**Heavy six-axis robot arm with hollow wrist**

**Who needs it and why**
- Car body shops that spot-weld and carry panels on three shifts. Hoses outside the arm snag and wear, and each failure stops a line.

**Business goals**
- 1,500 arms a year.
- Works cost of at most €20,000 for the arm, without its control cabinet.

**Work**
- Payload 165 kg, with its centre of gravity up to 250 mm in front of the tool face.
- Wrist centre reaches 2.1 m from the column axis at every height from 0.5 to 1.8 m above the floor.
- The column reaches the point straight behind it from either direction.
- Speed: at least 100°/s on the three main axes and 150°/s on the three wrist axes.
- Repeatability 0.1 mm.
- The tool's own lines, in a bundle up to 35 mm across, run inside the arm from elbow to tool face.

**Size and transport**
- Arm mass at most 1,250 kg.
- Base within 850 × 700 mm of floor, sockets included, mating plugs not.
- Ships folded, at most 1.8 m high, and is lifted by a truck with forks of 150 × 60 mm.

**Interfaces and surroundings**
- Tool face to ISO 9409-1-125-6-M10.
- 400 V three-phase, 2.5 kW mean draw.
- IP54, with weld spatter and dust.

**Safety**
- Bolted down behind a fence, to ISO 10218-1.
- Every axis holds its load when power fails.
- If control is lost at full speed with the payload, column, shoulder and elbow each end at a mechanical stop, and no main casting breaks.

**Left open**
- Layout, materials, processes and suppliers.

## Design

**Reach first, then the weight it costs**

The hardest point to reach is the upper corner of the work space, 2.1 m out and 1.8 m up. I put the shoulder 315 mm in front of the column axis and 670 mm above the floor. From there the corner is 2.11 m away. A lower arm of 1,075 mm and a forearm of 1,230 mm, set 225 mm above the elbow axis, stretch to 2.33 m. The elbow is then still about 50° from straight at that corner, where the arm moves freely.

At full stretch the payload alone asks 165 × 9.81 × 2.64 = 4.3 kN m of the shoulder. With the arm's own links it comes to about 9.9 kN m. A drive for all of that needs a reducer and motor of nearly twice the rating. A counterweight 0.6 m behind the axis would need about 1,000 kg to take 6 kN m, which breaks the mass limit. I choose a spring balancer: three nested coil springs in a can on trunnions, drawing on a crank 200 mm from the shoulder axis. At full reach it pulls 30.9 kN on a lever of 198 mm, or 6.1 kN m. The drive keeps 3.8 kN m there. My estimate for the worst posture, reaching over the back with the load 250 mm out, is 5.1 kN m, against a reducer rated at 5.2.

**Six axes from two motor sizes**

The cost target asks for few variants. J1 to J3 share one 5.5 kW motor (30 N m rated, 75 peak) and J4 to J6 one of 2 kW (9.5 and 30 N m). That makes 4,500 of each a year, enough to die-cast their housings. I buy stators, rotors, brakes, bearings and cycloidal reducers. Spur gears alone would bring too much backlash for 0.1 mm.

On every axis the reducer is the limit, not the motor. At J2 the motor gives 30 × 218 × 0.85 = 5.6 kN m. The others stand as follows:

- J1 carries no weight in its turning direction. Its 9.75 kN m in starts brings a stretched, loaded arm to 130°/s in about 0.8 s. Its main bearing sees about 12 kN m of tilting and is rated for 24.
- J3 holds about 4.4 kN m with the load on the tool face and 4.8 with it 250 mm out, of 4.85 rated.
- J4 and J5 see 165 × 9.81 × 0.605 = 0.98 kN m from the payload and about 0.1 from the wrist, of 1.2 rated.
- J6 is rated at 620 N m, which allows the load's centre to lie 0.38 m off its axis.

J3's margin decides a material. Its last 90 N m is used up by 10 kg at the middle of the forearm, 0.9 m out. Elbow housing and forearm are therefore aluminium A356, heat-treated to T6. Base, turret, lower arm and wrist body are ductile iron, which is stiff and cheap. All are sand-cast: at 1,500 a year a weldment would cost more labour, and cores give the hollow insides that the cables need. As a rule the castings get 1.5° of draft and 3 mm of stock on machined faces. The lower arm is a closed box with 10 mm walls, and between its hubs the static stress stays low: even the shoulder's full 9.9 kN m on a section modulus of about 500 cm³ gives 20 MPa.

**Keeping the middle free**

A hollow wrist can be driven by concentric tubes from motors behind the elbow, but those tubes fill the very bore that the tool's lines need. I put the J5 and J6 motors across the forearm instead, with a spur train under each cheek cover. J5 has its reducer on the lower cheek and a floating bearing in the upper. J6 is driven by a shaft on the J5 axis, a bevel pair and a hollow reducer. The price is motor weight on the forearm, and a J6 that turns slightly with J5, which the controller takes out.

J1 and J4 also have hollow reducers, so their motors stand beside the axis and drive a centre gear. The J4 motor lies 38° round its axis, where it clears the lower arm over the whole stroke of the elbow's stop. One pinion serves five places in the wrist drives.

The harness rises through the 90 mm bore of the J1 tube, loops round J2 in a sleeve, climbs inside the lower arm and turns on the J3 axis. It is tied on both sides of each joint that it passes. The narrowest place for the tool's bundle is the J4 tube, 62 mm in bore. With motor leads of up to 9 mm against its wall, 62 − 2 × 9 = 44 mm stays free. The wrist leaves at least 56 mm, with no leads in it.

**Stopping a runaway**

A fixed stop on the column would cost its own width, so the turn would fall short of a full circle. A lug under the turret therefore pushes a dog that slides 13° each way in a track on the base, and the range becomes ±185°. At each end the dog meets a square steel tube that folds. I estimate 8.4 kJ at full speed and reach with the load on the tool face, and 9.1 with it 250 mm out. With a wall of 3.5 mm the tube would take 135 kN × 70 mm = 9.5 kJ. That leaves only 4 % to spare, and a wall can vary by 10 %. It is therefore 4 mm thick and should fold at about 168 kN, which takes 9.1 kJ in 54 mm. Even 10 % thinner it takes 141 kN × 70 mm = 9.9 kJ. The shelf for this overhangs the foot by 45 mm.

J3 meets a block of soft aluminium, 38 mm square and 36 long, with 16 mm of stroke above its screw. At full speed 2.05 kJ arrive, or 2.34 with the load 250 mm out. While the block is crushed, on a lever of at least 189 mm, the weight of forearm and load adds up to 4.8 kN m × 16 / 189 = 0.41 kJ. That makes 2.75. A round block of 38 mm with an M8 screw has 957 mm² of end and would take only 2.5. The square one, with an M6 screw, has 1,331 mm² and should take 3.5. The lower arm meets only 31 of its 38 mm, but if the rest took nothing, 2.8 would still be left. Tube and block are cheap and are replaced after a crash. J2 has only rubber buffers.

**Building and servicing it**

The base comes first, with cable tube, stops and J1 reducer, and then the turret and its motor. J2's reducer, its motor and the lower arm follow. The balancer is closed in a press. Its crank pin goes in with the arm upright, while two jack screws hold the spring force. After the elbow, neck and forearm are screwed to the J4 reducer from its back, and that group goes onto the elbow. Next come the wrist, the forearm's motors and gears, the covers and the panels. Motors are wired through screwed-on sockets and can be changed singly, once the link is propped, as the brake comes out too. Fifteen plugs give every gear room a way in and a way out. Four bolted fork pockets are fitted for transport.

**Check against the brief**

- Payload: not shown. J2 and J3 keep only 1 to 2 % by my estimates, and the reducers' ratings are high for their diameters. The supplier must confirm them, or larger ones are needed.
- Reach: met, 2.35 m at 1.8 m height, the worst level.
- Straight behind from both sides: met, ±185°.
- Speed: met, at least 110°/s on the main axes and 170°/s in the wrist.
- Repeatability: to be tested.
- Inner bundle: met, 44 mm free. Its bending life is to be tested.
- Mass: met, 1,130 kg.
- Floor: met, about 730 × 600 mm with sockets.
- Folded height: met, about 1.57 m. Fork openings: met, 187 × 86 mm.
- Tool face: met, six M10 on a 125 mm circle, pilot 80, dowel hole 10. Supply: 400 V is met; the mean draw is to be tested.
- IP54: gaskets, O-rings and shaft seals are provided; to be tested. Weld spatter can reach the open cable loops, plastic motor caps and balancer rod, which need shields or proof that they bear it.
- Holding without power: met. The J2 brake holds 42 × 218 = 9.2 kN m against 5.1, and J3's 8.7 against 4.8. The wrist axes hold at least 12 × 106 = 1.3 against 1.1.
- Stops: J1 and J3 are open. On paper tube and block take the energy with the drives off: 9.9 kJ against 9.1 with the thinnest wall, and 2.8 to 3.5 against 2.75. But the tube presses on the castings behind it with up to 196 kN on average, if its wall is 10 % too thick, and with more as each fold begins. The block takes 3.5 kJ / 16 mm = 219 kN on average, so its force rises from 139 kN to about 300. It must still be proved that base, turret, elbow housing and lower arm bear these peaks, and that J1's dog and lug and the main bearings of J1 and J3, which pass them on, do too. Both stops are to be tested. A motor still pushing at its peak would add 3.0 kJ at J1 and 1.1 at J3, more than they can take: its supply must be proved to be cut first, or the stops must grow. J2 is missed. At 110°/s the payload alone brings 2.6 kJ at 2.9 m, far more than a rubber block of 44 × 34 × 26 mm can take. It needs a crushable stop like J3's, but sized for the whole moving arm. Turret and lower arm must give it room, and be proved under its force.
- ISO 10218-1: open until all three stops, a lock for the balancer's pins, the control's safety functions and the floor bolts' hold are proved.
- Three shifts: the life of reducers, gears and springs must still be worked out from the buyer's cycle, which isn't in yet.
- Volume: the processes suit 1,500 a year.
- Cost: not costed; parts and labour must be summed against the €20,000 before release. Two motor sizes, the shared pinion, sand castings and the balancer in place of a larger J2 drive serve it.

One compromise and one hazard remain. The J1 shelf covers two of the eight floor bolts, with 150 mm of headroom for a spanner. The balancer's pin can be drawn only with the arm upright. In other postures the piston lies out of the jack screws' reach, and up to 30.9 kN would come free. The trunnion pins bear the same force. Two engraved steel plates, one on the balancer's lid and one on its rear cover, therefore warn: arm upright and jack screws turned in before any pin is drawn, and the lid opened only in a press. Plates don't hold a spring: this stays open until the pins have a lock that frees them only with the jack screws in.

The model that follows still has J2's rubber buffers. No arm may be released before they are replaced, the balancer's pins have their lock and the castings behind all three stops are proved, with the parts that pass the blow on to them.

design.py (build123d, millimetres) builds the pieces and their assembly, and ends with product, the parts list, where each made piece names the folder of its shop programs. Its other words: bodies: what moves as one, the first standing still; joins: how the copies of a body hold; joints: a tree, each at 0 in the pose drawn; stops: copies that meet at the end of a range; loops: pins that close a linkage; couples: gears, screws, belts and cables; followers: pushed along until they touch; springs: their two ends; cables: drawn only; order: each copy with the way it comes from, and how far; show: about six seconds of the product at work; stands: false if it is held, hung or bolted down; mounted: what a wall, door or bench holds; pushed: stays until it is moved on; yearly: how many are made in a year; spec: the ratings, loads, sizes and flows of such a product; drives: what moves each axis; tools: tool points with their payload. Part 1 of 6:

FILE: design.py
"""Six-axis robot arm with a hollow wrist, 165 kg payload, folded for transport."""

import math
from functools import cache
from typing import NamedTuple

from build123d import *


# ---------------------------------------------------------------- axes
SHOULDER_X, SHOULDER_Z = 315, 670
ARM_LENGTH, ARM_LEAN = 1075, 64.3  # the lower arm leans back to its limit
FOREARM_RISE, FOREARM_LENGTH, TOOL_LENGTH = 225, 1230, 355
SHOULDER = Pos(SHOULDER_X, 0, SHOULDER_Z) * Rot(0, -ARM_LEAN, 0)  # z runs along the lower arm
ELBOW = Pos((SHOULDER * Pos(0, 0, ARM_LENGTH)).position)
WRIST = ELBOW * Pos(FOREARM_LENGTH, 0, FOREARM_RISE)
FLIP = Rot(180, 0, 0)

# ---------------------------------------------------------------- shop standards
STOCK = 3  # machining allowance on sand castings
DRAFT = 1.5
LEAD = 0.8  # lead-in chamfer of bores
PILOT_PLAY, PRESS, HARD_PRESS = 0.1, 0.02, 0.09  # PRESS: rings and hubs that shoulders or keys hold; HARD_PRESS: tubes, bushes and centre gears
DRILL_POINT = 140
PITCH = {3: 0.5, 4: 0.7, 5: 0.8, 6: 1, 8: 1.25, 10: 1.5, 12: 1.75, 16: 2, 20: 2.5}
TAP_DRILL = {3: 2.5, 4: 3.3, 5: 4.2, 6: 5, 8: 6.8, 10: 8.5, 12: 10.2, 16: 14, 20: 17.5}
CLEARANCE = {3: 3.4, 4: 4.5, 5: 5.5, 6: 6.6, 8: 9, 10: 11, 12: 13.5, 16: 17.5, 20: 22}
CAP_HEAD = {3: (5.5, 2.5), 4: (7, 3), 5: (8.5, 4), 6: (10, 5), 8: (13, 6), 10: (16, 8), 12: (18, 10), 16: (24, 14), 20: (30, 17)}  # ISO 4762: head, key
BEARINGS = {"6004": (20, 42, 12), "6005": (25, 47, 12), "6204": (20, 47, 14), "6205": (25, 52, 15), "6206": (30, 62, 16), "6208": (40, 80, 18), "61916": (80, 110, 16)}
WASHERS = {10: (10.5, 20, 2), 12: (13, 24, 2.5)}  # ISO 7089, 300 HV: bore, outside, thick
BONDED_SEAL = (12.7, 19, 1.5)  # steel washer with a rubber lip, for M12
SHEET, THICK_SHEET = 3.04, 4.76
BEND_K = 0.38  # inner bend radius is one thickness
WAYS = {"+X": (1, 0, 0), "-X": (-1, 0, 0), "+Y": (0, 1, 0), "-Y": (0, -1, 0), "+Z": (0, 0, 1), "-Z": (0, 0, -1)}


# ---------------------------------------------------------------- sketches
def facing(way, x=0, y=0, z=0):
    """The plane through a point that looks along +X, -Y and so on."""
    return Plane((x, y, z), x_dir=(0, 1, 0) if "X" in way else (1, 0, 0), z_dir=WAYS[way])


def polar(radius, angle):
    return radius * math.cos(math.radians(angle)), radius * math.sin(math.radians(angle))


def ring(d, count, start=0):
    return [polar(d / 2, start + 360 * k / count) for k in range(count)]


def arcs(d, groups, count, pitch, start=0):
    """Groups of points on a circle, each centred on its share of the turn."""
    return [polar(d / 2, start + 360 * g / groups + pitch * (k - (count - 1) / 2)) for g in range(groups) for k in range(count)]


def grid(xs, ys):
    return [(x, y) for x in xs for y in ys]


def rectangle(x0, x1, y0, y1, radius=0):
    return [(x0, y0, radius), (x1, y0, radius), (x1, y1, radius), (x0, y1, radius)]


def square(size, radius=0):
    return rectangle(-size / 2, size / 2, -size / 2, size / 2, radius)


def octagon(flats, radius=0):
    return [(*p, radius) for p in ring(flats / math.cos(math.pi / 8), 8, 22.5)]


def cornered(size, diagonal, radius, reach):
    """A square whose corners are cut off, so that they measure diagonal across, and whose side toward +x is drawn out to reach."""
    a, corner = size / 2, diagonal / math.sqrt(2)
    return mirrored([(x, y, radius) for x, y in ((reach, corner - reach), (corner - a, a), (a - corner, a), (-a, corner - a))])


def mirrored(half):
    """Corners on one side of the x axis, and their mirror images."""
    return [*half, *((c[0], -c[1], *c[2:]) for c in reversed(half) if c[1])]


def outline(corners):
    """A face from corners (x, y) or (x, y, radius)."""
    if sum(a[0] * b[1] - a[1] * b[0] for a, b in zip(corners, [*corners[1:], corners[0]])) < 0:
        corners = corners[::-1]
    points, bends, edges = [Vector(c[0], c[1]) for c in corners], [], []
    for k, (corner, p) in enumerate(zip(corners, points)):
        radius = corner[2] if len(corner) > 2 else 0
        back, on = (points[k - 1] - p).normalized(), (points[(k + 1) % len(points)] - p).normalized()
        half = math.radians(back.get_angle(on)) / 2
        run = radius / math.tan(half)
        bends.append((p + back * run, p + (back + on).normalized() * (radius / math.sin(half) - radius), p + on * run) if radius else (p,))
    for bend, following in zip(bends, [*bends[1:], bends[0]]):
        if len(bend) == 3:
            edges.append(Edge.make_three_point_arc(*bend))
        if (following[0] - bend[-1]).length > 1e-6:
            edges.append(Edge.make_line(bend[-1], following[0]))
    return Face(Wire(edges))


def belt(circles):
    """The face inside a belt that runs anticlockwise round circles (x, y, radius)."""
    normals, edges = [], []
    for a, b in zip(circles, [*circles[1:], circles[0]]):
        span = math.hypot(b[0] - a[0], b[1] - a[1])
        normals.append(math.degrees(math.atan2(b[1] - a[1], b[0] - a[0]) - math.acos((a[2] - b[2]) / span)))
    on = lambda circle, angle: Vector(circle[0], circle[1]) + Vector(*polar(circle[2], angle))
    for k, circle in enumerate(circles):
        wrap = (normals[k] - normals[k - 1]) % 360
        edges.append(Edge.make_three_point_arc(*(on(circle, normals[k] - wrap * f) for f in (1, 0.5, 0))))
        edges.append(Edge.make_line(on(circle, normals[k]), on(circles[(k + 1) % len(circles)], normals[k])))
    return Face(Wire(edges))


def disc(d, x=0, y=0):
    return Pos(x, y) * Face(Wire.make_circle(d / 2))


def slot(length, width, x=0, y=0):
    return outline(rectangle(x - length / 2, x + length / 2, y - width / 2, y + width / 2, min(length, width) / 2))


def sector(inner, outer, half, radius):
    """The face between two radii, half an angle to each side of +x, with rounded corners."""
    bows = [Edge.make_three_point_arc(*(polar(r, side * half) for side in (-1, 0, 1))) for r in (inner, outer)]
    face = Face(Wire([*bows, *(Edge.make_line(polar(inner, a), polar(outer, a)) for a in (-half, half))]))
    face = face.fillet_2d(radius, face.vertices())
    return face if face.normal_at().Z > 0 else -face


def chamfered(profile, size=0.5):
    """A turned profile (radius, z) with its outside corners broken."""
    turn = math.copysign(1, sum(a[0] * b[1] - a[1] * b[0] for a, b in zip(profile, [*profile[1:], profile[0]])))
    out = []
    for k, p in enumerate(profile):
        back, on = Vector(*profile[k - 1]) - Vector(*p), Vector(*profile[(k + 1) % len(profile)]) - Vector(*p)
        if p[0] and on.cross(back).Z * turn > 0 and abs(back.dot(on)) < 1e-6 and min(back.length, on.length) > 2 * size:
            out += [(p[0] + v.X / v.length * size, p[1] + v.Y / v.length * size) for v in (back, on)]
        else:
            out.append(p)
    return out


def stepped(z, steps, bore=0):
    """The profile of a shaft that starts at z, from steps (diameter, end)."""
    profile = [(bore / 2, z)]
    for d, end in steps:
        profile += [(d / 2, z), (d / 2, end)]
        z = end
    return [*profile, (bore / 2, z)]


def meridian(profile):
    return Plane.XZ * outline(profile)


def barrel(plane, profile, mode=Mode.ADD):
    """Revolves a profile (radius, height) about the normal of a plane."""
    revolve(plane.location * meridian(profile), Axis(plane.origin, plane.z_dir), mode=mode)


def boss(plane, sketch, height, edge=3, mode=Mode.ADD, both=False, taper=0):
    """Extrudes a sketch from a plane and rounds the top edge, or both edges."""
    with BuildPart() as pad:
        extrude(plane.location * sketch, height, dir=plane.z_dir, taper=taper)
        ends = pad.faces().sort_by(Axis(plane.origin, plane.z_dir))
        fillet(ends[-1].edges() + (ends[0].edges() if both else []), edge)
    add(pad.part, mode=mode)


class Gear(NamedTuple):
    module: float
    teeth: int
    width: float
    backlash: float = 0.12

    @property
    def radius(self):
        return self.module * self.teeth / 2

    @property
    def tip(self):
        return self.radius + self.module

    def sketch(self):
        """Involute teeth of 20 degrees, one of them on +x."""
        base, root = self.radius * math.cos(math.radians(20)), self.radius - 1.25 * self.module
        involute = lambda r: math.tan(math.acos(min(base / r, 1))) - math.acos(min(base / r, 1))
        half = lambda r: math.degrees((math.pi * self.module / 2 - self.backlash) / (2 * self.radius) + involute(self.radius) - involute(r))
        foot, edges = max(base, root), []
        radii = (foot, (foot + self.tip) / 2, self.tip)
        for k in range(self.teeth):
            a, b = 360 * k / self.teeth, 360 * (k + 1) / self.teeth
            edges.append(Edge.make_three_point_arc(*(polar(r, a - half(r)) for r in radii)))
            edges.append(Edge.make_three_point_arc(*(polar(self.tip, a + s * half(self.tip)) for s in (-1, 0, 1))))
            edges.append(Edge.make_three_point_arc(*(polar(r, a + half(r)) for r in radii[::-1])))
            gap = [polar(foot, a + half(foot)), *([polar(root, a + half(foot)), polar(root, b - half(foot))] if root < foot else []), polar(foot, b - half(foot))]
            edges += [Edge.make_line(p, q) for p, q in zip(gap, gap[1:])]
        return Face(Wire(edges))

    def phase(self, driver, driver_phase, toward):
        """Where a tooth of this gear points, if it lies in the direction toward from its driver."""
        return toward + 180 + 180 / self.teeth - (driver_phase - toward) * driver.teeth / self.teeth


# ---------------------------------------------------------------- machined features
class Seat(NamedTuple):
    """A round face, recess or bore with its floor on a plane. open: the diameter that is clear already; spigot: one that is left standing; mouth."""

    name: str
    floor: Plane
    d: float
    height: float
    open: float = 0
    spigot: float = 0
    mouth: float = 0

    def cutters(self):
        r, inner = self.d / 2, self.spigot / 2
        wall = [(r, self.mouth - LEAD), (r + LEAD, self.mouth), (r + LEAD, self.mouth + 0.1), (inner, self.mouth + 0.1)] if self.mouth else [(r, self.height), (inner, self.height)]
        return [self.floor.location * Solid.revolve(meridian([(inner, 0), (r, 0), *wall]), 360, Axis.Z)]


class Pocket(NamedTuple):
    """A flat floor inside rounded corners. free: nothing stands round it, so a face mill takes it."""

    name: str
    floor: Plane
    corners: list
    height: float
    free: bool = False

    def cutters(self):
        return [self.floor.location * Solid.extrude(outline(self.corners), (0, 0, self.height))]


class Ledge(NamedTuple):
    """A flat floor of a width round rounded corners that are left standing."""

    name: str
    floor: Plane
    corners: list
    width: float
    height: float

    def cutters(self):
        inner = outline(self.corners)
        return [self.floor.location * Solid.extrude(pierced(Face(inner.outer_wire().offset_2d(self.width)), inner), (0, 0, self.height))]


class Track(NamedTuple):
    """A flat floor between two radii, half an angle to each side of its plane's x."""

    name: str
    floor: Plane
    inner: float
    outer: float
    half: float
    height: float
    corner: float = 10

    def plan(self):
        return self.floor.location * sector(self.inner, self.outer, self.half, self.corner)

    def cutters(self):
        return [Solid.extrude(self.plan(), self.floor.z_dir * self.height)]


class Flank(NamedTuple):
    """An upright face that the rim of a side mill takes."""

    name: str
    floor: Plane
    length: float
    width: float
    height: float

    def cutters(self):
        return Pocket(self.name, self.floor, rectangle(-self.length / 2, self.length / 2, -self.width / 2, self.width / 2), self.height).cutters()


class Holes(NamedTuple):
    """Holes into a face. kind: drill, flat (counterbore), ream or tap; depth is that of the full diameter or thread; fine: its pitch, if not coarse."""

    name: str
    face: Plane
    points: list
    d: float
    depth: float
    kind: str = "drill"
    fine: float = 0

    @property
    def drill(self):
        """Diameter and full-diameter depth of the drill."""
        if self.kind == "tap":
            return self.d - self.fine if self.fine else TAP_DRILL[self.d], self.depth + 2 * (self.fine or PITCH[self.d])
        return (round(self.d - 0.3, 1), self.depth + 0.55) if self.kind == "ream" else (self.d, self.depth)

    def cutters(self):
        d, deep = self.drill
        point = 0 if self.kind == "flat" else d / 2 / math.tan(math.radians(DRILL_POINT / 2))
        step = [(d / 2, -self.depth), (d / 2, -deep)] if deep > self.depth else []
        tool = Solid.revolve(meridian([(0, 0), (self.d / 2, 0), (self.d / 2, -self.depth), *step, (0, -deep - point)]), 360, Axis.Z)
        return [self.face.location * Pos(x, y) * tool for x, y in self.points]


class Screws(NamedTuple):
    """A set of cap screws whose heads bear on a face, and that pass through grip before their thread holds. washer: bore, outside and thickness of one that is part of the grip."""

    face: Plane
    points: list
    d: float
    length: float
    grip: float
    washer: tuple = ()

    def moved(self, place):
        return self._replace(face=Plane(place * self.face.location))

    def places(self, frame=Location()):
        return [frame * self.face.location * Pos(x, y) for x, y in self.points]

    def clear(self, name="screw holes"):
        return Holes(name, self.face, self.points, CLEARANCE[self.d], self.grip + 0.5)

    def clear_from_behind(self, name="screw holes"):
        return Holes(name, Plane(self.face.offset(-self.grip).location * FLIP), [(x, -y) for x, y in self.points], CLEARANCE[self.d], self.grip + 0.5)

    def tapped(self, name="threads", depth=0):
        return Holes(name, self.face.offset(-self.grip), self.points, self.d, depth or math.ceil(self.length - self.grip + 1.5 * PITCH[self.d]), "tap")

    def sunk(self, height, name="spot faces"):
        d, under = (self.washer[1] + 1, self.washer[2]) if self.washer else (CAP_HEAD[self.d][0] + 2, 0)
        return Holes(name, self.face.offset(height), self.points, d, height + under, "flat")


class Dowels(NamedTuple):
    """Dowel pins across a joint, in reamed holes. They stand out of its face by out, and the rest lies behind it. pull: the thread in their outer end, for a puller, and its depth."""

    face: Plane
    points: list
    d: float
    length: float
    out: float
    pull: tuple = ()

    def moved(self, place):
        return self._replace(face=Plane(place * self.face.location))

    def pull_thread(self):
        return [Holes("puller's thread", facing("+Z", z=self.length), [(0, 0)], *self.pull, "tap")] if self.pull else []

    def behind(self):
        return Holes("dowel holes", self.face, self.points, self.d, self.length - self.out, "ream")

    def ahead(self):
        return Holes("dowel holes", Plane(self.face.location * FLIP), [(x, -y) for x, y in self.points], self.d, self.out + 1, "ream")


def machine(features):
    """Cuts faces and seats first, then the holes."""
    for holes in (False, True):
        tools = [tool for f in features if isinstance(f, Holes) == holes for tool in f.cutters()]
        if tools:
            add(tools, mode=Mode.SUBTRACT)


def pierced(face, *openings):
    return Face(face.outer_wire(), [o.outer_wire() for o in openings])


def clear_discs(screws):
    return [disc(CLEARANCE[screws.d], x, y) for x, y in screws.points]


def setback(thickness):
    """How much shorter than its outside size a leg is in the flat, up to the middle of a square bend."""
    return 2 * thickness - math.pi / 4 * (1 + BEND_K) * thickness


def fold(flat, thickness, bends):
    """Extrudes a flat blank and bends it square along lines y = constant; bends are (y, +1 up or -1 down), and what lies before the first stays flat."""
    half, place, start = math.pi / 4 * (1 + BEND_K) * thickness, Location(), -1000
    band = lambda y0, y1: Sketch(flat.intersect(outline(rectangle(-1000, 1000, y0, y1))).faces())
    for y, way in [*bends, (1000, 0)]:
        extrude(place * band(start, y - half), thickness, dir=Plane(place).z_dir)
        if way:
            span, centre = band(y - half, y + half).bounding_box(), thickness * (0.5 + 1.5 * way)
            root = facing("-Y", 0, y - half, 0) * outline(rectangle(span.min.X, span.max.X, 0, thickness))
            revolve(place * root, Axis((0, y - half, centre), (way, 0, 0)).located(place), 90)
            place, start = place * Pos(0, y - half, centre) * Rot(90 * way, 0, 0) * Pos(0, -y - half, -centre), y + half


# ---------------------------------------------------------------- motors
class Key(NamedTuple):
    """A parallel key to DIN 6885 A, and how deep it lies in the shaft."""

    width: float
    height: float
    length: float
    sunk: float

    def seat(self, d, z):
        """The keyseat on the +x side of a shaft along z."""
        return Pocket("keyseat", facing("+X", d / 2 - self.sunk, 0, z), rectangle(-self.width / 2, self.width / 2, -self.length / 2, self.length / 2, self.width / 2), self.sunk + 1)

    def reach(self, d):
        """From the axis to the floor of the hub's keyway."""
        return d / 2 - self.sunk + self.height + 0.3

    def way(self, d):
        return outline(rectangle(0, self.reach(d), -self.width / 2, self.width / 2))


class Motor(NamedTuple):
    """A servo motor. Its mounting face is z = 0, the shaft points to -z and the plugs to +x. The inside is"""

    size: float  # square flange
    body: float  # across the flats
    flange: float
    pilot: float
    circle: float
    screw: float
    shaft: float
    out: float
    stator: tuple
    end: float  # of the rear housing
    dome: tuple  # across the flats, top
    rotor: tuple  # seat, magnets
    shrink: float  # interference of rotor and brake hub
    room: float  # inside of the housings
    front: str
    rear: str
    tie: tuple  # circle, thread, length
    key: Key
    end_screw: float


MAIN = Motor(174, 174, 18, 114.3, 200, 12, 32, 79, (70, 163), 208, (78, 255), (50, 104), 0.06, 146, "6208", "6206", (168, 6, 130), Key(10, 8, 30, 5), 10)
SMALL = Motor(130, 124, 12, 110, 145, 8, 19, 58, (70, 152), 196, (72, 240), (34, 68), 0.05, 104, "6205", "6204", (119, 5, 120), Key(6, 6, 18, 3.5), 6)
WHEEL_KEY, BEVEL_KEY = Key(6, 6, 14, 3.5), Key(5, 5, 14, 3)
MOTOR_PILOT, MOTOR_CORNER, DIE_STOCK = 5, 8, 1.5
SEAL_WIDTH, BRAKE_Z, BRAKE_HEIGHT, WINDING, END_WALL = 7, 26, 28, 14, 12
SHAFT_FIT, END_GAP, SLIP = 0.01, 0.5, 0.02  # a pinion's interference; how far it overhangs its shaft, for the washer to clamp it; play of a ring that floats
WAVE_SPRING = (5, 0.5, 2.5, 0.2)  # behind the rear bearing: width, strip, room, drawn into its seat
FLANGE_CORNERS, LEDGE_STOCK = 166, 1  # the small flange is cut round across its corners and flat on its back, which centre and seat it in the forearm
SOCKET_REACH, FLANGE_SPIGOT = 76, 7  # a small motor passes its hole in the forearm with its socket on; a nose of the flange, with a spigot for the O-ring, shuts that way
CAP_WALL, CAP_HEIGHT, CAP_DRAFT = 2.5, 10, 3
ENCODER_D, ENCODER_BORE, ENCODER_SEAT = 66, 50, 2.5  # the encoder's housing, and its pilot in the motor
BOARD_D, BOARD_THICK, BOARD_RISE, BOARD_LEAD = 63, 1.6, 12.5, 19
BOARD_SCREWS = Screws(Plane.XY.offset(BOARD_RISE), ring(57, 3, 60), 3, 20, BOARD_RISE + ENCODER_SEAT)
GUARD_WIDTH, GUARD_HEIGHT, GUARD_SPAN = 52, 38, (62, 86)  # hood over the encoder's lead
SIGNAL_THREAD, LOCK_NUT = (12, 1), (16, 3.5)  # of the encoder's plug: diameter, pitch; the nut: flats, height
MAGNET_CARRIER, CODE_DISC, MAGNET_GAP = (10, 6), (26, 1.5), 2.7  # hub and disc: diameter, height; from the disc to the board, 1.8 to its chips


class Receptacle(NamedTuple):
    """A circular socket on a square flange with its own seal. It is wired outside the motor and screwed on without turning."""

    size: float
    pitch: float  # of its four screws
    thread: tuple  # of the plug's coupling nut
    hole: float
    tail: float  # how far it reaches into the hole

    @property
    def screws(self):
        return Screws(Plane.XY.offset(SOCKET_FLANGE), grid(*[(-self.pitch / 2, self.pitch / 2)] * 2), 3, 8, SOCKET_FLANGE)

    def cuts(self, place, wall):
        return [Pocket("socket seat", Plane(place), square(self.size + 4, 5), 3), Holes("socket hole", Plane(place), [(0, 0)], self.hole, wall, "flat"), self.screws.moved(place).tapped("socket threads")]


SOCKET_FLANGE, COUPLING = 3, (7, 15)  # a plug's nut grips its socket from, to
MAIN_SOCKET, SMALL_SOCKET, BRAKE_SOCKET = Receptacle(36, 28, (30, 1), 24, 12), Receptacle(32, 25, (23, 1), 20, 8), Receptacle(25, 18, SIGNAL_THREAD, 12, 12)

# ---------------------------------------------------------------- gears
J1_PINION, J1_WHEEL = Gear(3, 20, 36), Gear(3, 74, 30)
PINION, J4_WHEEL, IDLER = Gear(2.5, 24, 22), Gear(2.5, 70, 18), Gear(2.5, 58, 18)
LAY_PINION, J6_WHEEL = Gear(2, 18, 20), Gear(2, 58, 16)
J1_OFFSET, J4_OFFSET = J1_PINION.radius + J1_WHEEL.radius, PINION.radius + J4_WHEEL.radius
LAY_Z = LAY_PINION.radius + J6_WHEEL.radius
WASHER_THICK = 4


# ---------------------------------------------------------------- cycloidal reducers
class Reducer(NamedTuple):
    """A bought reducer with its own main bearings. The output face is z = 0 and the case lies below it. The inside is"""

    frame: Location
    d: float  # flange
    body: float
    output: float
    length: float
    flange: tuple  # depths below the output face
    bore: float
    sleeve: tuple  # input: diameter, from z, to z
    ratio: float
    case_screws: Screws
    output_screws: Screws
    face_ring: float = 0  # bore of the O-ring in the face of an output that grease can reach
    dowels: Dowels = None


TABLE_Z, TABLE_TOP, J1_MOTOR_Z = 300, 358, 436
J2_OUTPUT_Y, J2_MOTOR_Y, J2_WEB = 140, -82, 35
J3_OUTPUT_Y, J3_MOTOR_Y, J3_WEB, J3_TURN = 186, 12, 28, 210
J4_OUTPUT_X, J4_MOTOR_X, J4_MOTOR_ANGLE = 390, 188, 38  # the motor lies high enough to clear the lower arm over the whole stroke of J3's stop
NECK_LENGTH, NECK_D, FOREARM_WEB = 76, 238, 26
FORK_Z, CHEEK_FLOOR, J6_OUTPUT_X, CARRIER_WEB = 132, 148, 220, 18
J1_BOLTS = [polar(171, a) for a in (-151, -140, -129, -48, -37, 48, 59, 70, 110, 121, 132, 143)]
R1 = Reducer(Pos(0, 0, TABLE_Z), 480, 392, 376, 112, (18, 60), 104, (124, -50, 90), 49,
             Screws(facing("+Z", z=-18), ring(436, 16, 11.25), 16, 70, 42), Screws(facing("+Z", z=56), J1_BOLTS, 16, 80, 56), 270, Dowels(Plane.XY, [polar(171, 180)], 12, 28, 12))
R2 = Reducer(facing("+Y", SHOULDER_X, J2_OUTPUT_Y, SHOULDER_Z).location, 312, 250, 230, 160, (60, 95), 0, (50, -179, -114), 218,
             Screws(facing("+Z", z=-60), ring(283, 24, 7.5), 12, 55, 35), Screws(facing("+Z", z=J2_WEB), ring(170, 12, 15), 16, 60, J2_WEB))
R3 = Reducer(facing("+Y", y=J3_OUTPUT_Y).location * Rot(0, 0, -J3_TURN), 284, 226, 208, 152, (83, 116), 0, (50, -131, -66), 208,
             Screws(facing("-Z", z=-163.5), arcs(250, 4, 5, 12), 12, 70, 47.5, WASHERS[12]), Screws(facing("+Z", z=J3_WEB), ring(160, 12), 16, 50, J3_WEB))
R4 = Reducer(facing("+X", J4_OUTPUT_X, 0, FOREARM_RISE).location, 292, 240, 224, 105, (5, 75), 72, (88, -164, -60), 58,
             Screws(facing("+Z", z=-5), arcs(268, 4, 5, 13, 45), 10, 90, 70), Screws(facing("-Z", z=-100), ring(180, 12, 15), 12, 200, 100 + NECK_LENGTH, BONDED_SEAL), 120, Dowels(Plane.XY, [polar(90, 0)], 10, 24, 12))
R5 = Reducer(facing("-Z", z=-FORK_Z).location, 216, 172, 156, 62, (26, 50), 0, (34, -57, -2), 161,
             Screws(facing("+Z", z=-26), ring(195, 16, 11.25), 8, 35, 24), Screws(facing("+Z", z=CHEEK_FLOOR - FORK_Z), ring(116, 14, 360 / 28), 10, 35, CHEEK_FLOOR - FORK_Z, WASHERS[10]), 134, Dowels(Plane.XY, ring(76, 2), 10, 28, CHEEK_FLOOR - FORK_Z, (6, 10)))
R6 = Reducer(facing("+X", J6_OUTPUT_X).location, 208, 164, 152, 80, (42, 65), 67, (82, -102, -45), 33,
             Screws(facing("+Z", z=-42), ring(184, 10), 8, 35, 23), Screws(facing("+Z", z=CARRIER_WEB), ring(104, 6, 15), 10, 35, CARRIER_WEB), 85, Dowels(Plane.XY, ring(104, 2, 45), 10, 24, 12))
# The input gears of J2 and J3 come loose with their reducers. Each is pressed and keyed on its motor's shaft, drawn against the shoulder by a screw, and floats in the planets' mesh.
INPUT_HUB, INPUT_TEETH, INPUT_ROOM = 44, 34, 3  # length of the hub; diameter over the teeth, which are not drawn; room round the hub and beyond the screw
DRAW_SCREWS = {k: Screws(Plane.XY.offset(r.sleeve[2]), [(0, 0)], MAIN.end_screw, 50, r.sleeve[2] - r.sleeve[1] - J1_PINION.width + END_GAP) for k, r in ((1, R2), (2, R3))}
# Turret, neck and tool carrier have a lip round their output. The J5 output slides into the fork, so two pull dowels centre it, and are drawn before it comes out.
OUTPUT_LIP, NECK_LIP, NECK_DOWEL = 5, 4, Dowels(Plane.XY.offset(NECK_LENGTH), [polar(90, 180)], 10, 24, 12)
OIL_WAY_ANGLE = 77
J5_OIL_WAY = Holes("oil way", R5.output_screws.face, [polar(43.5, OIL_WAY_ANGLE)], 6, CHEEK_FLOOR - FORK_Z + STOCK + 1)  # from the J5 reducer to the lower gear room
J5_OIL_INLET = 20  # in the back of the J5 reducer's case
ORING_CORD, ORING_GROOVE = 3, (4, 2.5)  # round a pilot; groove: width, depth
FACE_CORD, FACE_GROOVE = 2, (2.7, 1.55)  # between flat faces
SEALING_RING, LIMITER_HEAD = (16, 1.5), 1.5  # under a grease plug: outside, thick; of a sleeve in plastic or rubber
NIPPLE = (8, 5.5, 9, 15)  # grease nipple to DIN 71412 A: thread, its length, flats, overall
ZERO_PLATE, ZERO_SCREWS = (30, 20, 1.52), Screws(Plane.XY.offset(1.52), [(-9, 0), (9, 0)], 4, 10, 1.52)  # set when the robot is mastered
TICK, WITNESS = (0.4, 0.3), (3, 2)  # an engraved line and a drilled mark: width, depth

# ---------------------------------------------------------------- wrist gear trains
SEAM_Z, GEAR_Z, WELL_Z, FOREARM_MOTOR_Y = 158, 160, 110, 35
GASKET, GASKET_FREE = 1, 1.2  # squeezed, and as cut
IDLER_X = [-PINION.radius - IDLER.radius * (1 + 2 * k) for k in range(3)]
MOTOR_STEP = math.sqrt((PINION.radius + IDLER.radius) ** 2 - FOREARM_MOTOR_Y**2)
J5_MOTOR_X, J6_MOTOR_X = IDLER_X[1] - MOTOR_STEP, IDLER_X[2] - MOTOR_STEP
IDLER_BOSS_Z = GEAR_Z + IDLER.width - BEARINGS["6205"][2] - 2
IDLER_SEATS = [side * Pos(x, 0, 0) for side, count in ((FLIP, 2), (Location(), 3)) for x in IDLER_X[:count]]
IDLER_SCREW = Screws(facing("+Z", z=13), [(0, 0)], 10, 30, 18)
SHAFT_END = WELL_Z + SMALL.flange + SMALL.out

# Each motor's nose: on its mounting face, z along the shaft, x toward the plugs; in the frame of the link that carries it.
NOSES = [
    Plane((0, -J1_OFFSET, J1_MOTOR_Z), (-1, 0, 0), (0, 0, -1)).location,
    Plane((SHOULDER_X, J2_MOTOR_Y, SHOULDER_Z), (0, 0, -1), (0, 1, 0)).location,
    facing("+Y", y=J3_MOTOR_Y).location * Rot(0, 0, -J3_TURN),
    facing("+X", J4_MOTOR_X, 0, FOREARM_RISE).location * Pos(*polar(J4_OFFSET, J4_MOTOR_ANGLE)),
    Plane((J5_MOTOR_X, FOREARM_MOTOR_Y, -WELL_Z - SMALL.flange), (0, -1, 0), (0, 0, -1)).location,
    Plane((J6_MOTOR_X, FOREARM_MOTOR_Y, WELL_Z + SMALL.flange), (0, -1, 0), (0, 0, 1)).location,
]
WELLS = [nose * Pos(0, 0, -WELL_Z - SMALL.flange) for nose in NOSES[4:]]  # of the J5 and J6 motors: as their noses, but on the forearm's middle
WELL_FLOOR, WELL_BOSS = WELL_Z - 12, (24, 12)  # bosses under the floor keep the motors' threads blind: diameter, height
MOTORS = [MAIN] * 3 + [SMALL] * 3
MOTOR_SCREWS = [
    *(Screws(facing("-Z", z=-m.flange), ring(m.circle, 4, 45), m.screw, length, m.flange).moved(nose) for m, nose, length in zip(MOTORS[:4], NOSES, (35, 35, 35, 25))),
    *(Screws(Plane(nose), ring(SMALL.circle, 4, 45), SMALL.screw, 25, SMALL.flange) for nose in NOSES[4:]),
]

# ---------------------------------------------------------------- stops of J1 and J3
# A block of soft aluminium takes an overrun of J3, 2.05 kJ at full speed with the payload: it is crushed from 139 kN on, takes 3.5 kJ in the 16 mm down to its screw, and is then replaced.
STOP_BLOCK = (38, 36)  # side, length
STOP_SCREW = Screws(Plane.XY.offset(14), [(0, 0)], 6, 30, 14)
# J1 turns more than a full circle. A lug under the table pushes a dog along a track round the base, until it meets a steel tube 1 degree past that end of the range.
# An overrun brings 8.4 kJ at full speed and reach with the payload. The tube folds at 168 kN against a cheek of the base, takes 9.1 kJ in 54 mm, and is then replaced.
# Lug and dog run about the same axis, so they stay fully engaged until the dog stands on the folded tube and the track's end.
TRACK = Rot(0, 0, 90) * Pos(0, 0, 202)  # on the track's floor; x points to its middle, on the far side
TRACK_R, TRACK_HALF, TRACK_DEPTH = (243, 291), 39, 48
TRACK_WALL_R, TRACK_WALL_HALF, SHELF_HALF, SHELF_THICK = 313, 32, 48, 22
DOG_HALF, DOG_TRAVEL, DOG_PLAY = 9.5, 13, 0.2  # degrees to each side; play at each wall and under the keeper
FINGER_R, FINGER_TOP, FINGER_TIP, FINGER_SKEW = (244, 265), 99, 5, 7  # half width of its tip; its flanks are skewed to lie flat on the lug's
DOG_KEEPER_R, DOG_KEEPER_HALF, DOG_KEEPER_THICK = 271, 23, 7.94
DOG_KEEPER = TRACK * Pos(0, 0, TRACK_DEPTH)
DOG_KEEPER_SCREWS = Screws(Plane.XY.offset(DOG_KEEPER_THICK), arcs(TRACK_R[1] + TRACK_WALL_R, 1, 5, 10), 8, 25, DOG_KEEPER_THICK)
STOP_TUBE, STOP_TUBE_R, STOP_TUBE_RISE = (38.1, 4, 6, 100), 265.5, 9  # side, wall, corner, length; from the axis to its middle; over the floor, as room for its folds
STOP_TUBE_ANGLE = DOG_TRAVEL + DOG_HALF + math.degrees(math.atan(STOP_TUBE[3] / (2 * STOP_TUBE_R - STOP_TUBE[0])))
STOP_TUBES = {side: TRACK * Rot(0, 0, side * STOP_TUBE_ANGLE) * Pos(STOP_TUBE_R, side * STOP_TUBE[3] / 2, STOP_TUBE_RISE) * Rot(0, 0, -90 * side) for side in (-1, 1)}  # at the foot of the cheek; x runs to the dog
STOP_TUBE_SCREW = Screws(Plane.XY.offset(STOP_TUBE[1]), [(14, 0)], 8, 20, STOP_TUBE[1])
STOP_CHEEK = [(STOCK, -38), (STOCK, 19.5, 3), (-25, 19.5, 8), (-25, -10, 20), (-72, -60), (-40, -60)]  # behind a tube, from above; y points outward
LUG_R, LUG_THICK, LUG_SLOT = 251, 19.05, (100, 30)  # it stands in a slot, whose ends take the blow: length, depth
LUG_EAR, LUG_NECK, LUG_NOSE_R, LUG_FLANK = 20, (56, 29), 8, 30  # height of its ears; width and depth of its neck; its flanks' angle, which presses the dog on its track
LUG_SCREWS = Screws(facing("-Y", 0, -LUG_EAR, LUG_THICK / 2), [(-39, 0), (39, 0)], 10, 35, LUG_EAR)
LUG_OPTIONS = [*range(-60, 46, 15), *range(135, 241, 15)]  # threads under the table, for the lugs by which a user narrows the swing

# ---------------------------------------------------------------- base
BASE_HALF, BASE_FRONT, BASE_REAR, FOOT_THICK, ANCHOR_Z = 270, 265, -427, 32, 30
DRUM_R, BASE_TOP, BOX_TOP, SIDE_HALF, SIDE_TOP = 233, TABLE_Z - R1.flange[1], 209, 114, 160
ANCHORS = [*grid((-172, 172), (-227, 227)), *grid((-227, 227), (-172, 172))]  # M20 anchor bolts
FAR_ANCHORS, ANCHOR_SEAT = [p for p in ANCHORS if p[1] > 0], 40  # the shelf of J1's stop keeps a cutter from these, so their seats are cast
EYEBOLTS = grid((-268, 228), (-229, 229))
J1_TUBE, J1_SEAL_Z = (100, 90, 160, 428), 398  # outside, bore, from z, to z
PANEL_SPLIT, PANEL_Z = -55, (8, 204)
PANEL = Plane((BASE_REAR - GASKET, 0, 0), WAYS["-Y"], WAYS["-X"])  # x of the panel is -y, its y is up
PANEL_OPENING, PANEL_RIB, SIDE_OPENING = (236, 30, 177), 22, rectangle(-84, 84, 38, 128, 14)  # half width, from z, to z
TUNNEL_FLOOR = 14  # from the panels to the cable room
HARNESS_SEAL = (46, 30)  # foam in the mouth of the J1 tube: bore, length
OPTION_PADS = {28 - BASE_HALF: 2, -100: 1, 130: 2, BASE_HALF - 28: 2}  # on the connector box: y, threads
SIDE_PADS = [facing(way, -396, side * (BASE_HALF + 5), 85) for way, side in (("-Y", -1), ("+Y", 1))]  # three threads each, and a screw in the lowest on the near side
SIDE_PAD_SCREW = Screws(SIDE_PADS[0], [(0, -50)], 8, 12, 0)
MAIN_PANEL_SCREWS = Screws(Plane.XY.offset(THICK_SHEET), grid((-250, -PANEL_SPLIT - 11), (19, 194)), 6, 16, THICK_SHEET + GASKET)
USER_PANEL_SCREWS = Screws(Plane.XY.offset(THICK_SHEET), grid((-PANEL_SPLIT + 11, 250), (19, 194)), 6, 16, THICK_SHEET + GASKET)
SIDE_PLATES = [Rot(0, 0, a) * facing("-Y", y=2 - BASE_HALF - GASKET).location for a in (0, 180)]
SIDE_SCREWS = Screws(Plane.XY.offset(SHEET), grid((-100, 100), (22, 141)), 6, 16, SHEET + GASKET)
MARK_PLATE = facing("-Y", 0, -264, 215).location
MARK_SCREWS = Screws(Plane.XY.offset(THICK_SHEET), [(-14, 0), (14, 0)], 4, 12, THICK_SHEET)
CLAMP_SCREWS = Screws(Plane.XY.offset(SHEET), [(-14, 0), (14, 0)], 6, 16, SHEET)
BASE_CLAMP, BASE_PLUG = facing("-Z", 0, 54, 148).location, facing("+Y", 46, 245, 183).location
EARTH, EARTH_SCREW = facing("-X", -386, 205, 60).location, Screws(Plane.XY.offset(1), [(0, 0)], 6, 12, 1)

# ---------------------------------------------------------------- turret and balancer
TABLE_R, TABLE_BOTTOM, NEAR_EDGE, FAR_EDGE = 268, TABLE_Z + 4, -282, 398
STOP_LUG = facing("-Y", 0, LUG_THICK / 2 - LUG_R, TABLE_BOTTOM + LUG_SLOT[1]).location
HOUSING_R, HOUSING_Y, WALL_Y = 188, (-46, 95), (-22, 28)
SHOULDER_WALL_Y, RECESS_Y = -37, 5
RUN_OUTS = R2.case_screws.points[20:] + R2.case_screws.points[:11]  # the threads that come through the housing
# Up the shoulder's foot: z, rear x, near y, x of the near edge, x, y and radius of the front corner, far x.
FOOT_ROWS = [(345, 110, -184, 178, 272, -70, 170, 248), (385, 116, -118, 236, 294, -54, 84, 286), (440, 130, -66, 296, 340, -34, 44, 334), (510, 150, -40, 366, 406, -22, 30, 404), (585, 170, -28, 432, 472, -8, 24, 474)]
TRUNNION_X, TRUNNION_Z, BALANCER_Y, TRUNNION_R = -290, 636, 188, 56
CRANK = 200  # from the shoulder axis to the balancer's pin
CRANK_PIN = (SHOULDER * Pos(-CRANK, BALANCER_Y, 0)).position
ROD_LINE = CRANK_PIN - Vector(TRUNNION_X, BALANCER_Y, TRUNNION_Z)
BALANCER = Pos(TRUNNION_X, BALANCER_Y, TRUNNION_Z) * Rot(0, math.degrees(math.atan2(-ROD_LINE.Z, ROD_LINE.X)), 0) * Rot(0, 90, 0)  # z runs along the rod
CAN_R, CAN_WALL, CAN_REAR, CAN_FRONT, CAN_BOSS = 142, 9, -204, 275, 154
LID_THICK, LID_BOSS, ROD_D, EYE_SHANK, EYE_WIDTH, PIN_D, BUSH_D = 16, 44, 44.45, 72, 44, 40, 48
TRUNNION_D, BUSH_LENGTH, BUSH_FLANGE, BUSH_PLAY = 50, 16, 2.8, 0.2  # the pins' shoulders place the can, 3 mm clear of the cast bosses
TRUNNION_SHOULDER = (FAR_EDGE - WALL_Y[0]) / 2 - CAN_BOSS - BUSH_FLANGE - BUSH_PLAY
GUIDE_D, GUIDE_Z, WIPER_WIDTH = 54, (-22, 30), 7  # a grease room lies between guide and wiper
ROD_FLATS, STUD_LENGTH = (41, 14), 60  # for the spanner that holds the rod while piston screw and eye are tightened
PISTON_Z = ROD_LINE.length - 564  # its spring face
PISTON_THICK, SPRING_SEAT = 18, CAN_FRONT - 3
# 68 N/mm together: 17.7 kN with the arm upright, 26.7 kN leaning back, 30.9 kN at full reach, where the wires see 680 to 705 MPa.
# Over the longest stroke their shear stress swings by 300 to 355 MPa, which ground, shot-peened and preset springs bear.
SPRINGS = {"outer": (24, 256, 7, 665), "inner": (18, 202, 9.75, 735), "core": (15, 160, 12, 710)}  # wire, outside, active coils, free length
SPRING_FITTED, SPRING_GUIDE = SPRING_SEAT - PISTON_Z, 128
LID_SCREWS = Screws(Plane.XY.offset(LID_THICK), ring(286, 8, 22.5), 10, 35, LID_THICK)
CAN_COVER_SCREWS = Screws(Plane.XY.offset(SHEET), [(0, -58), (0, 58)], 5, 12, SHEET)
CAN_COVER = facing("-Z", z=CAN_REAR).location
# Plates on the lid and on the cover warn of the springs' force. Their engraved words are not drawn
WARNING_PLATE, WARNING_SEAT = (64, 80, 1.52), Pos(-90, 0, LID_THICK + 2)  # on the upper half of the lid
WARNING_SCREWS = Screws(Plane.XY.offset(WARNING_PLATE[2]), [(0, -34), (0, 34)], 4, 6, WARNING_PLATE[2])
# Two jack screws under the cover take the springs' force off the crank pin, and hold the piston while the balancer is off the robot. At work they stand 2 mm clear of it
JACK_SCREWS = Screws(Plane(CAN_COVER).offset(-1), ring(120, 2), 12, 25, 0)
TRUNNIONS = [facing("-Y", TRUNNION_X, WALL_Y[0], TRUNNION_Z).location, facing("+Y", TRUNNION_X, FAR_EDGE, TRUNNION_Z).location]
TRUNNION_CAP_SCREWS = Screws(Plane.XY.offset(6), ring(68, 4, 45), 6, 20, 6)
TRUNNION_PIN_SCREWS = Screws(Plane.XY.offset(9), ring(24, 4, 45), 6, 20, 9)
TRUNNION_NIPPLE, LID_NIPPLE = Pos(0, 0, 9), facing("+Y", 0, 43, (GUIDE_Z[1] + LID_BOSS - WIPER_WIDTH) / 2).location
POCKET_TUBE, POCKET_LENGTH, POCKET_X, POCKET_Z = (203.2, 101.6, 7.938, 20), 120, 138, 369  # tube: width, height, wall, corner
POCKETS = [facing(way, x, y, POCKET_Z).location for way, y in (("-Y", NEAR_EDGE), ("+Y", FAR_EDGE)) for x in (-POCKET_X, POCKET_X)]
POCKET_SCREWS = Screws(Plane.XY.offset(POCKET_TUBE[2]), [(-24, 0), (24, 0)], 12, 25, POCKET_TUBE[2])
GUARD = facing("-Y", y=-48).location
GUARD_SCREWS = Screws(Plane.XY.offset(SHEET), [(-165, 680), (-260, 528)], 8, 16, SHEET)
CABLE_PLATE = facing("-Y", y=RECESS_Y - 3).location
PLATE_SCREWS = Screws(Plane.XY.offset(SHEET), [(-128, 585), (120, 585)], 6, 16, SHEET)
CLAMPS = [Pos(-190, 128, TABLE_TOP + 5) * Rot(0, 0, 50), Pos(60, 310, TABLE_TOP + 5) * Rot(0, 0, 18)]
J1_PLUG, J2_PLUG = facing("-Y", 0, -J1_OFFSET - 93, 420).location, Pos(SHOULDER_X + 38, 5, SHOULDER_Z + HOUSING_R - 14)
J2_INLET = facing("-Y", SHOULDER_X - 108, -38, SHOULDER_Z - 24).location
REAR_EDGE = [(-218, FAR_EDGE - 2), (-256, 60)]  # of the table
REAR_BRACKET = Pos(*REAR_EDGE[1], 347) * Rot(0, 0, math.degrees(math.atan2(REAR_EDGE[1][0] - REAR_EDGE[0][0], REAR_EDGE[0][1] - REAR_EDGE[1][1]))) * facing("-X", y=144).location * Rot(0, 0, 180)
REAR_BRACKET_SCREWS = Screws(Plane.XY.offset(SHEET), [(-15, 0), (15, 0)], 6, 16, SHEET)
# J2's stops
BUFFER_SIZE, BUFFER_R, BUFFER_Y, LOBE_R, LOBE_Y = (44, 34, 26), 210, 72, 229, (46, HOUSING_Y[1] - 1)
LOBES = [(Pos(SHOULDER_X, 0, SHOULDER_Z) * Rot(0, -angle, 0), side, length) for angle, side, length in ((-33.5, 1, 60), (169, -1, 34))]  # x points to the buffer's face
BUFFERS = [frame * facing("+Z" if side > 0 else "-Z", BUFFER_R, BUFFER_Y, -side * BUFFER_SIZE[2]).location * Rot(0, 0, 90) for frame, side, _ in LOBES]
BUFFER_SCREW = Screws(Plane.XY.offset(8 + LIMITER_HEAD), [(0, 0)], 8, 20, 8 + LIMITER_HEAD)
J2_ZERO_X = -18  # from the axis, with the arm upright
TURRET_ZERO = Pos(SHOULDER_X + J2_ZERO_X, 26, SHOULDER_Z + 192)

# ---------------------------------------------------------------- lower arm
ARM_PARTING, ARM_WALL = 200, 10
J2_HUB_R, J2_HUB_Y, J3_HUB_R, J3_HUB_Y = 190, (100, 296), 143, (105, 235)
CLEVIS_Y, CLEVIS_GAP, CLEVIS_R = (134, 244), 52, 46
# Along the arm: z, rear x, front x, near y, far y, radius of the near rear, near front, far front and far rear corner.
# The near front corner is well rounded, so that J4's ring stays clear of it over the whole stroke of J3's stop
ARM_ROWS = [
    (40, -150, 168, 108, 288, 20, 14, 40, 30),
    (160, -100, 172, 110, 294, 22, 14, 45, 32),
    (280, -70, 174, 113, 304, 26, 24, 55, 34),
    (400, -64, 179, 118, 326, 32, 32, 75, 38),
    (520, -62, 186, 124, 354, 42, 32, 100, 44),
    (640, -56, 192, 127, 382, 52, 32, 125, 48),
    (760, -52, 195, 125, 396, 56, 32, 135, 48),
    (880, -66, 191, 118, 400, 44, 32, 135, 44),
    (980, -106, 172, 113, 398, 24, 24, 120, 36),
    (1070, -136, 138, 110, 394, 14, 14, 100, 30),
]
MOUTH = [(950, 420), (1004, J3_HUB_Y[1] - 2)]  # the slanted end of the arm's tube: z, y
EYE_PIN = facing("+Y", -CRANK, CLEVIS_Y[1], 0).location
EYE_PIN_SCREWS = Screws(Plane.XY.offset(8), ring(56, 4, 45), 6, 20, 8)
CRANK_NIPPLE, BLOCK_Y = Pos(0, 0, 8), 132
# Blocks on the near face, with the y of their tops: J2's front and rear stop, and J3's, whose ends meet its two blocks squarely
ARM_BLOCKS = [([(84, 178, 8), (138, 134, 8), (172, 167, 8), (148, 205, 8), (88, 228, 8)], 66), ([(-46, 196, 8), (8, 196, 8), (6, 236, 8), (-55, 232, 8)], 66),
              ([(-33.5, 850.5, 4), (-18, 839, 8), (58, 834, 40), (109, 851, 4), (86, 898, 4), (-14.5, 907, 4)], 82)]
FAR_PAD = (392, 892, 13)  # on the far face, under the mouth: from y, z, height
J3_ZERO_X = 6  # from the axis, with the forearm square to the arm
ARM_ZEROS = [facing("-Y", J2_ZERO_X, ARM_BLOCKS[1][1], 215).location, facing("-Y", J3_ZERO_X, ARM_BLOCKS[2][1], 857).location]
STRAP_SPAN, STRAP_WIDTH = 244, 36  # straps across both hubs hold the harness
STRAP_SCREWS = Screws(Plane.XY.offset(SHEET), ring(STRAP_SPAN, 2), 6, 16, SHEET)
STRAPS = [facing("+Y", 0, J2_HUB_Y[1], -76).location, facing("+Y", 0, J3_HUB_Y[1], ARM_LENGTH - 36).location]

# ---------------------------------------------------------------- elbow housing
BOWL_R, BOWL_FLOOR, ELBOW_FACE, ELBOW_TOP = 138, 25, J3_OUTPUT_Y - R3.flange[1], 186
RING_R, RING_X, GEAR_CASE_X = 153, (232, J4_OUTPUT_X - R4.flange[1]), 206
# Side outlines at each y, as circles (x, z, radius): bowl, under the ring, top front, top rear.
ELBOW_ROWS = [
    (ELBOW_FACE + STOCK, [(0, 0, 149), (272, 112, 22), (276, 164, 20), (-58, 150, 34)]),
    (10, [(0, 0, 155), (286, 98, 22), (290, 165, 20), (-62, 151, 34)]),
    (-28, [(0, 0, 154), (286, 102, 22), (290, 165, 20), (-61, 151, 34)]),
    (-68, [(16, 12, 149), (285, 109, 22), (289, 165, 20), (-49, 153, 32)]),
    (-118, [(76, 57, 110), (278, 132, 20), (284, 166, 19), (4, 158, 27)]),
    (-137, [(118, 98, 78), (264, 148, 17), (272, 169, 16), (44, 163, 22)]),
    (-146, [(152, 146, 36), (226, 162, 12), (230, 173, 11), (80, 169, 15)]),
]
TRAY_Y, TRAY_X, TRAY_DROP, TRAY_WALL_Y, TRAY_WALL, TRAY_LIP = -150, (-5, 195), 40, -58, 92, 32
TRAY_SCREWS = Screws(facing("-Y", y=TRAY_Y - SHEET), [(83, 172), (178, 172)], 6, 16, SHEET)
BOX_SIZE = (110 + 2 * SHEET, 175, 115)  # across its sockets' face, high, deep
USER_BOX = Pos(-162, -135, 164) * Rot(0, 0, 66)  # its sockets look along -y
BRACKET_SCREWS = Screws(facing("+Z", z=ELBOW_TOP + 2 + THICK_SHEET), [(-55, -42), (-55, -2)], 6, 16, THICK_SHEET)
ELBOW_PLUG = facing("-Y", 246, -122, 134).location
J4_VENT, J3_PLUGS = Pos(258, 0, FOREARM_RISE + 150), [NOSES[2] * FLIP * Pos(0, y, 0) for y in (-101, 101)]
ELBOW_CLAMP, TONGUE = Pos(0, 12, ELBOW_TOP + 2), Pos(88, 52, ELBOW_TOP + 2)  # the harness lies flat on the tongue, under the J4 motor
ELBOW_ZERO = facing("-Z", J3_ZERO_X, 24, -168).location

# J3's stops: the lower arm meets a stop block 0.6 to 0.7 degrees past each end of the range, and crushes it by -14.9 and 229.7 degrees, before it meets anything else.
# The blocks stand on a lower and an upper lug
ELBOW_STOP_Y, ELBOW_LUG_Y, UPPER_SEAT = 94, 113, -8
ELBOW_STOPS = [Rot(0, -10.7, 0) * facing("-Z", 223, ELBOW_STOP_Y, STOP_BLOCK[1]).location, facing("-X", UPPER_SEAT, ELBOW_STOP_Y, 189).location]
UPPER_LUG = [(UPPER_SEAT, 147, 2), (80, 147, 4), (80, 184, 4), (32, 186, 6), (20, 210, 4), (UPPER_SEAT, 210)]  # it stays under the tongue, and under the cutter of the J4 motor's face
BOX_TOP_SCREWS = Screws(Plane.XY.offset(SHEET), [(-38, 16), (38, 16)], 6, 8, 0)  # keep the threads for a hose bracket shut
J4_TUBE = (70, 62, GEAR_CASE_X - 6, J4_OUTPUT_X + 30)

# ---------------------------------------------------------------- forearm
FOREARM_REAR = J4_OUTPUT_X + NECK_LENGTH - FOREARM_LENGTH
BOX_FLOOR, BOX_FRONT, CHEEK_R, CHEEK_TIP = 140, -234, 108, -6
# Along the forearm: x, half width, half height, corner radius.
FOREARM_ROWS = [(FOREARM_REAR - STOCK, 120, 120, 117), (-735, 121, 124, 114), (-700, 122, 136, 104), (-660, 124, 160, 92), (-620, 125, 186, 76), (-570, 125, 204, 62), (-500, 125, 208, 56)]
FORK = [(150, 135), (-108, 135, 60), (-186, 113, 8), (-188, 92, 8), (-222, 80, 28), (BOX_FRONT, 40, 60)]
SIDE_FACE, SIDE_COVER_THICK = 121, 3.42
SIDE_COVER = mirrored([(-262, 97, 40), (-560, 97, 30), (-640, 56, 36)])
SIDE_COVER_SCREWS = Screws(Plane.XY.offset(SIDE_COVER_THICK), [*grid((-613,), (-50, 50)), *grid((-281,), (-63, 63))], 6, 12, SIDE_COVER_THICK)
SIDE_COVERS = [side * facing("-Y", y=-SIDE_FACE).location for side in (Location(), FLIP)]
CHEEK_SCREWS = Screws(Plane.XY.offset(7), mirrored([(-622, 62), (-510, 110), (-375, 110), (-230, 109), (-85, 102), (51, 79)]), 6, 20, 7 + GASKET)
CHEEKS = [side * Pos(0, 0, SEAM_Z + GASKET) for side in (Location(), FLIP)]
SUPPORT_Z, SUPPORT_BEARING_Z, HUB_TOP = 106, 126, 142
J5_SEAL, J5_SEAL_Z = (85, 105, 12), 110  # DIN 3760, under the support bearing: it keeps the oil in the upper cheek
RETAINER_D, RETAINER_FLATS = 88, 80  # it clamps the support bearing's inner ring, and a flat leaves the J5 oil way open
BUSHING = facing("+X", BOX_FRONT + 4).location
BUSHING_SCREWS = Screws(Plane.XY.offset(10 + LIMITER_HEAD), [(0, -59), (0, 59)], 6, 20, 10 + LIMITER_HEAD)
BUSHING_BORE, BUSHING_HOLE = 80, 92
# A channel leads the tool's bundle past the two motors, clear of their sockets' way, and holds their leads on its outside
CHANNEL_X, CHANNEL_Y, CHANNEL_HALF, CHANNEL_DEPTH, PILLARS = (-590, -322), FOREARM_MOTOR_Y - SOCKET_REACH - 1, 33, 60, (-575, -416)
CHANNEL_SCREWS = Screws(facing("-Y", y=CHANNEL_Y - SHEET), grid(PILLARS, (-14, 14)), 6, 16, SHEET)
# Each gear room is an oil bath with a plug at each end, on the far side: x, y, z and the length of its passage
OIL_PORTS = [(facing("+Y", x, y, side * z).location, deep) for side in (1, -1) for x, y, z, deep in ((-455, 118.5, 145, 28), (-205, 116, 135, 48))]
STOP_ANGLE, STOP_OFFSET, STOP_REACH, STOP_Z, STOP_PAD = 38, 72, 146, 101, (22, 20, 4)
WRIST_STOPS = [Plane(Rot(0, 0, s * STOP_ANGLE) * facing("+X", -STOP_OFFSET, s * STOP_REACH, z).location) for s in (-1, 1) for z in (-STOP_Z, STOP_Z)]

# ---------------------------------------------------------------- wrist
WRIST_TOP, WRIST_ROOF, WRIST_FLOOR, WRIST_WALL_X, WRIST_FLATS = 104, 48, -59, 80, 216
WRIST_FRONT = J6_OUTPUT_X - R6.flange[1]
# Toward the J6 reducer: x, half width, bottom, top, corner radius.
WRIST_ROWS = [(WRIST_WALL_X + 1, 76, -76, 66, 48), (100, 77, -82, 82, 60), (120, 82, -88, 94, 66), (140, 96, -101, 103, 72)]
J6_TUBE = (65, 59, WRIST_WALL_X, J6_OUTPUT_X + 14)
HUB_SCREWS = Screws(facing("+Z", z=HUB_TOP + SHEET), [polar(32, a) for a in (65, 115, 245, 295)], 6, 55, HUB_TOP + SHEET - WRIST_TOP)
RETAINER_SCREWS = Screws(facing("-Z", z=-CHEEK_FLOOR - SHEET), HUB_SCREWS.points, 6, 12, SHEET)
LAY_BEARING_X, LAY_GEAR_X, BEVEL_R, BEVEL_BORE, BEVEL_SPAN = (30, 96), 116, 22, 14, (14.5, 30)
LAY_BORE, LAY_MOUTH, LAY_COLLAR_X = 47, 50, 104  # the bevel gear passes the bore, and a cartridge carries the lay shaft's bearings in it
KEEPER = (15, 2)  # washers on the cartridge's collar, against the bevel gear's thrust
KEEPER_SCREWS = Screws(facing("+X", LAY_BEARING_X[1] + BEARINGS["6004"][2] + KEEPER[1], 0, LAY_Z), [polar(30, a) for a in (-130, -50)], 5, 12, KEEPER[1])
# In and out of the J6 room, and into the J5 reducer: place, spot face, passage, and the diameters of both. Only the second shows
WRIST_PORTS = [(facing("-Z", 122, 0, -80).location, 18, 19, 20, 8.5), (facing("-X", -50, 0, 66).location, 4, 64, 20, 8.5), (facing("-X", 3 - R5.d / 2, 0, -70.5).location, 4, 21, 18, 5)]
LINER_THICK, LINER_WALL = 22, 24
LINER_SCREWS = Screws(facing("-X", WRIST_WALL_X - 12), [(-52, 0), (52, 0)], 6, 25, 12)
CARRIER_R, CARRIER_FLAT, TOOL_PLATE, WINDOW = (100, 90), 84, 20, (88, 122)
TOOL_CIRCLE, TOOL_PILOT, TOOL_DOWEL = 125, 80, 10  # threads, pilot and dowel hole to ISO 9409-1-125-6-M10
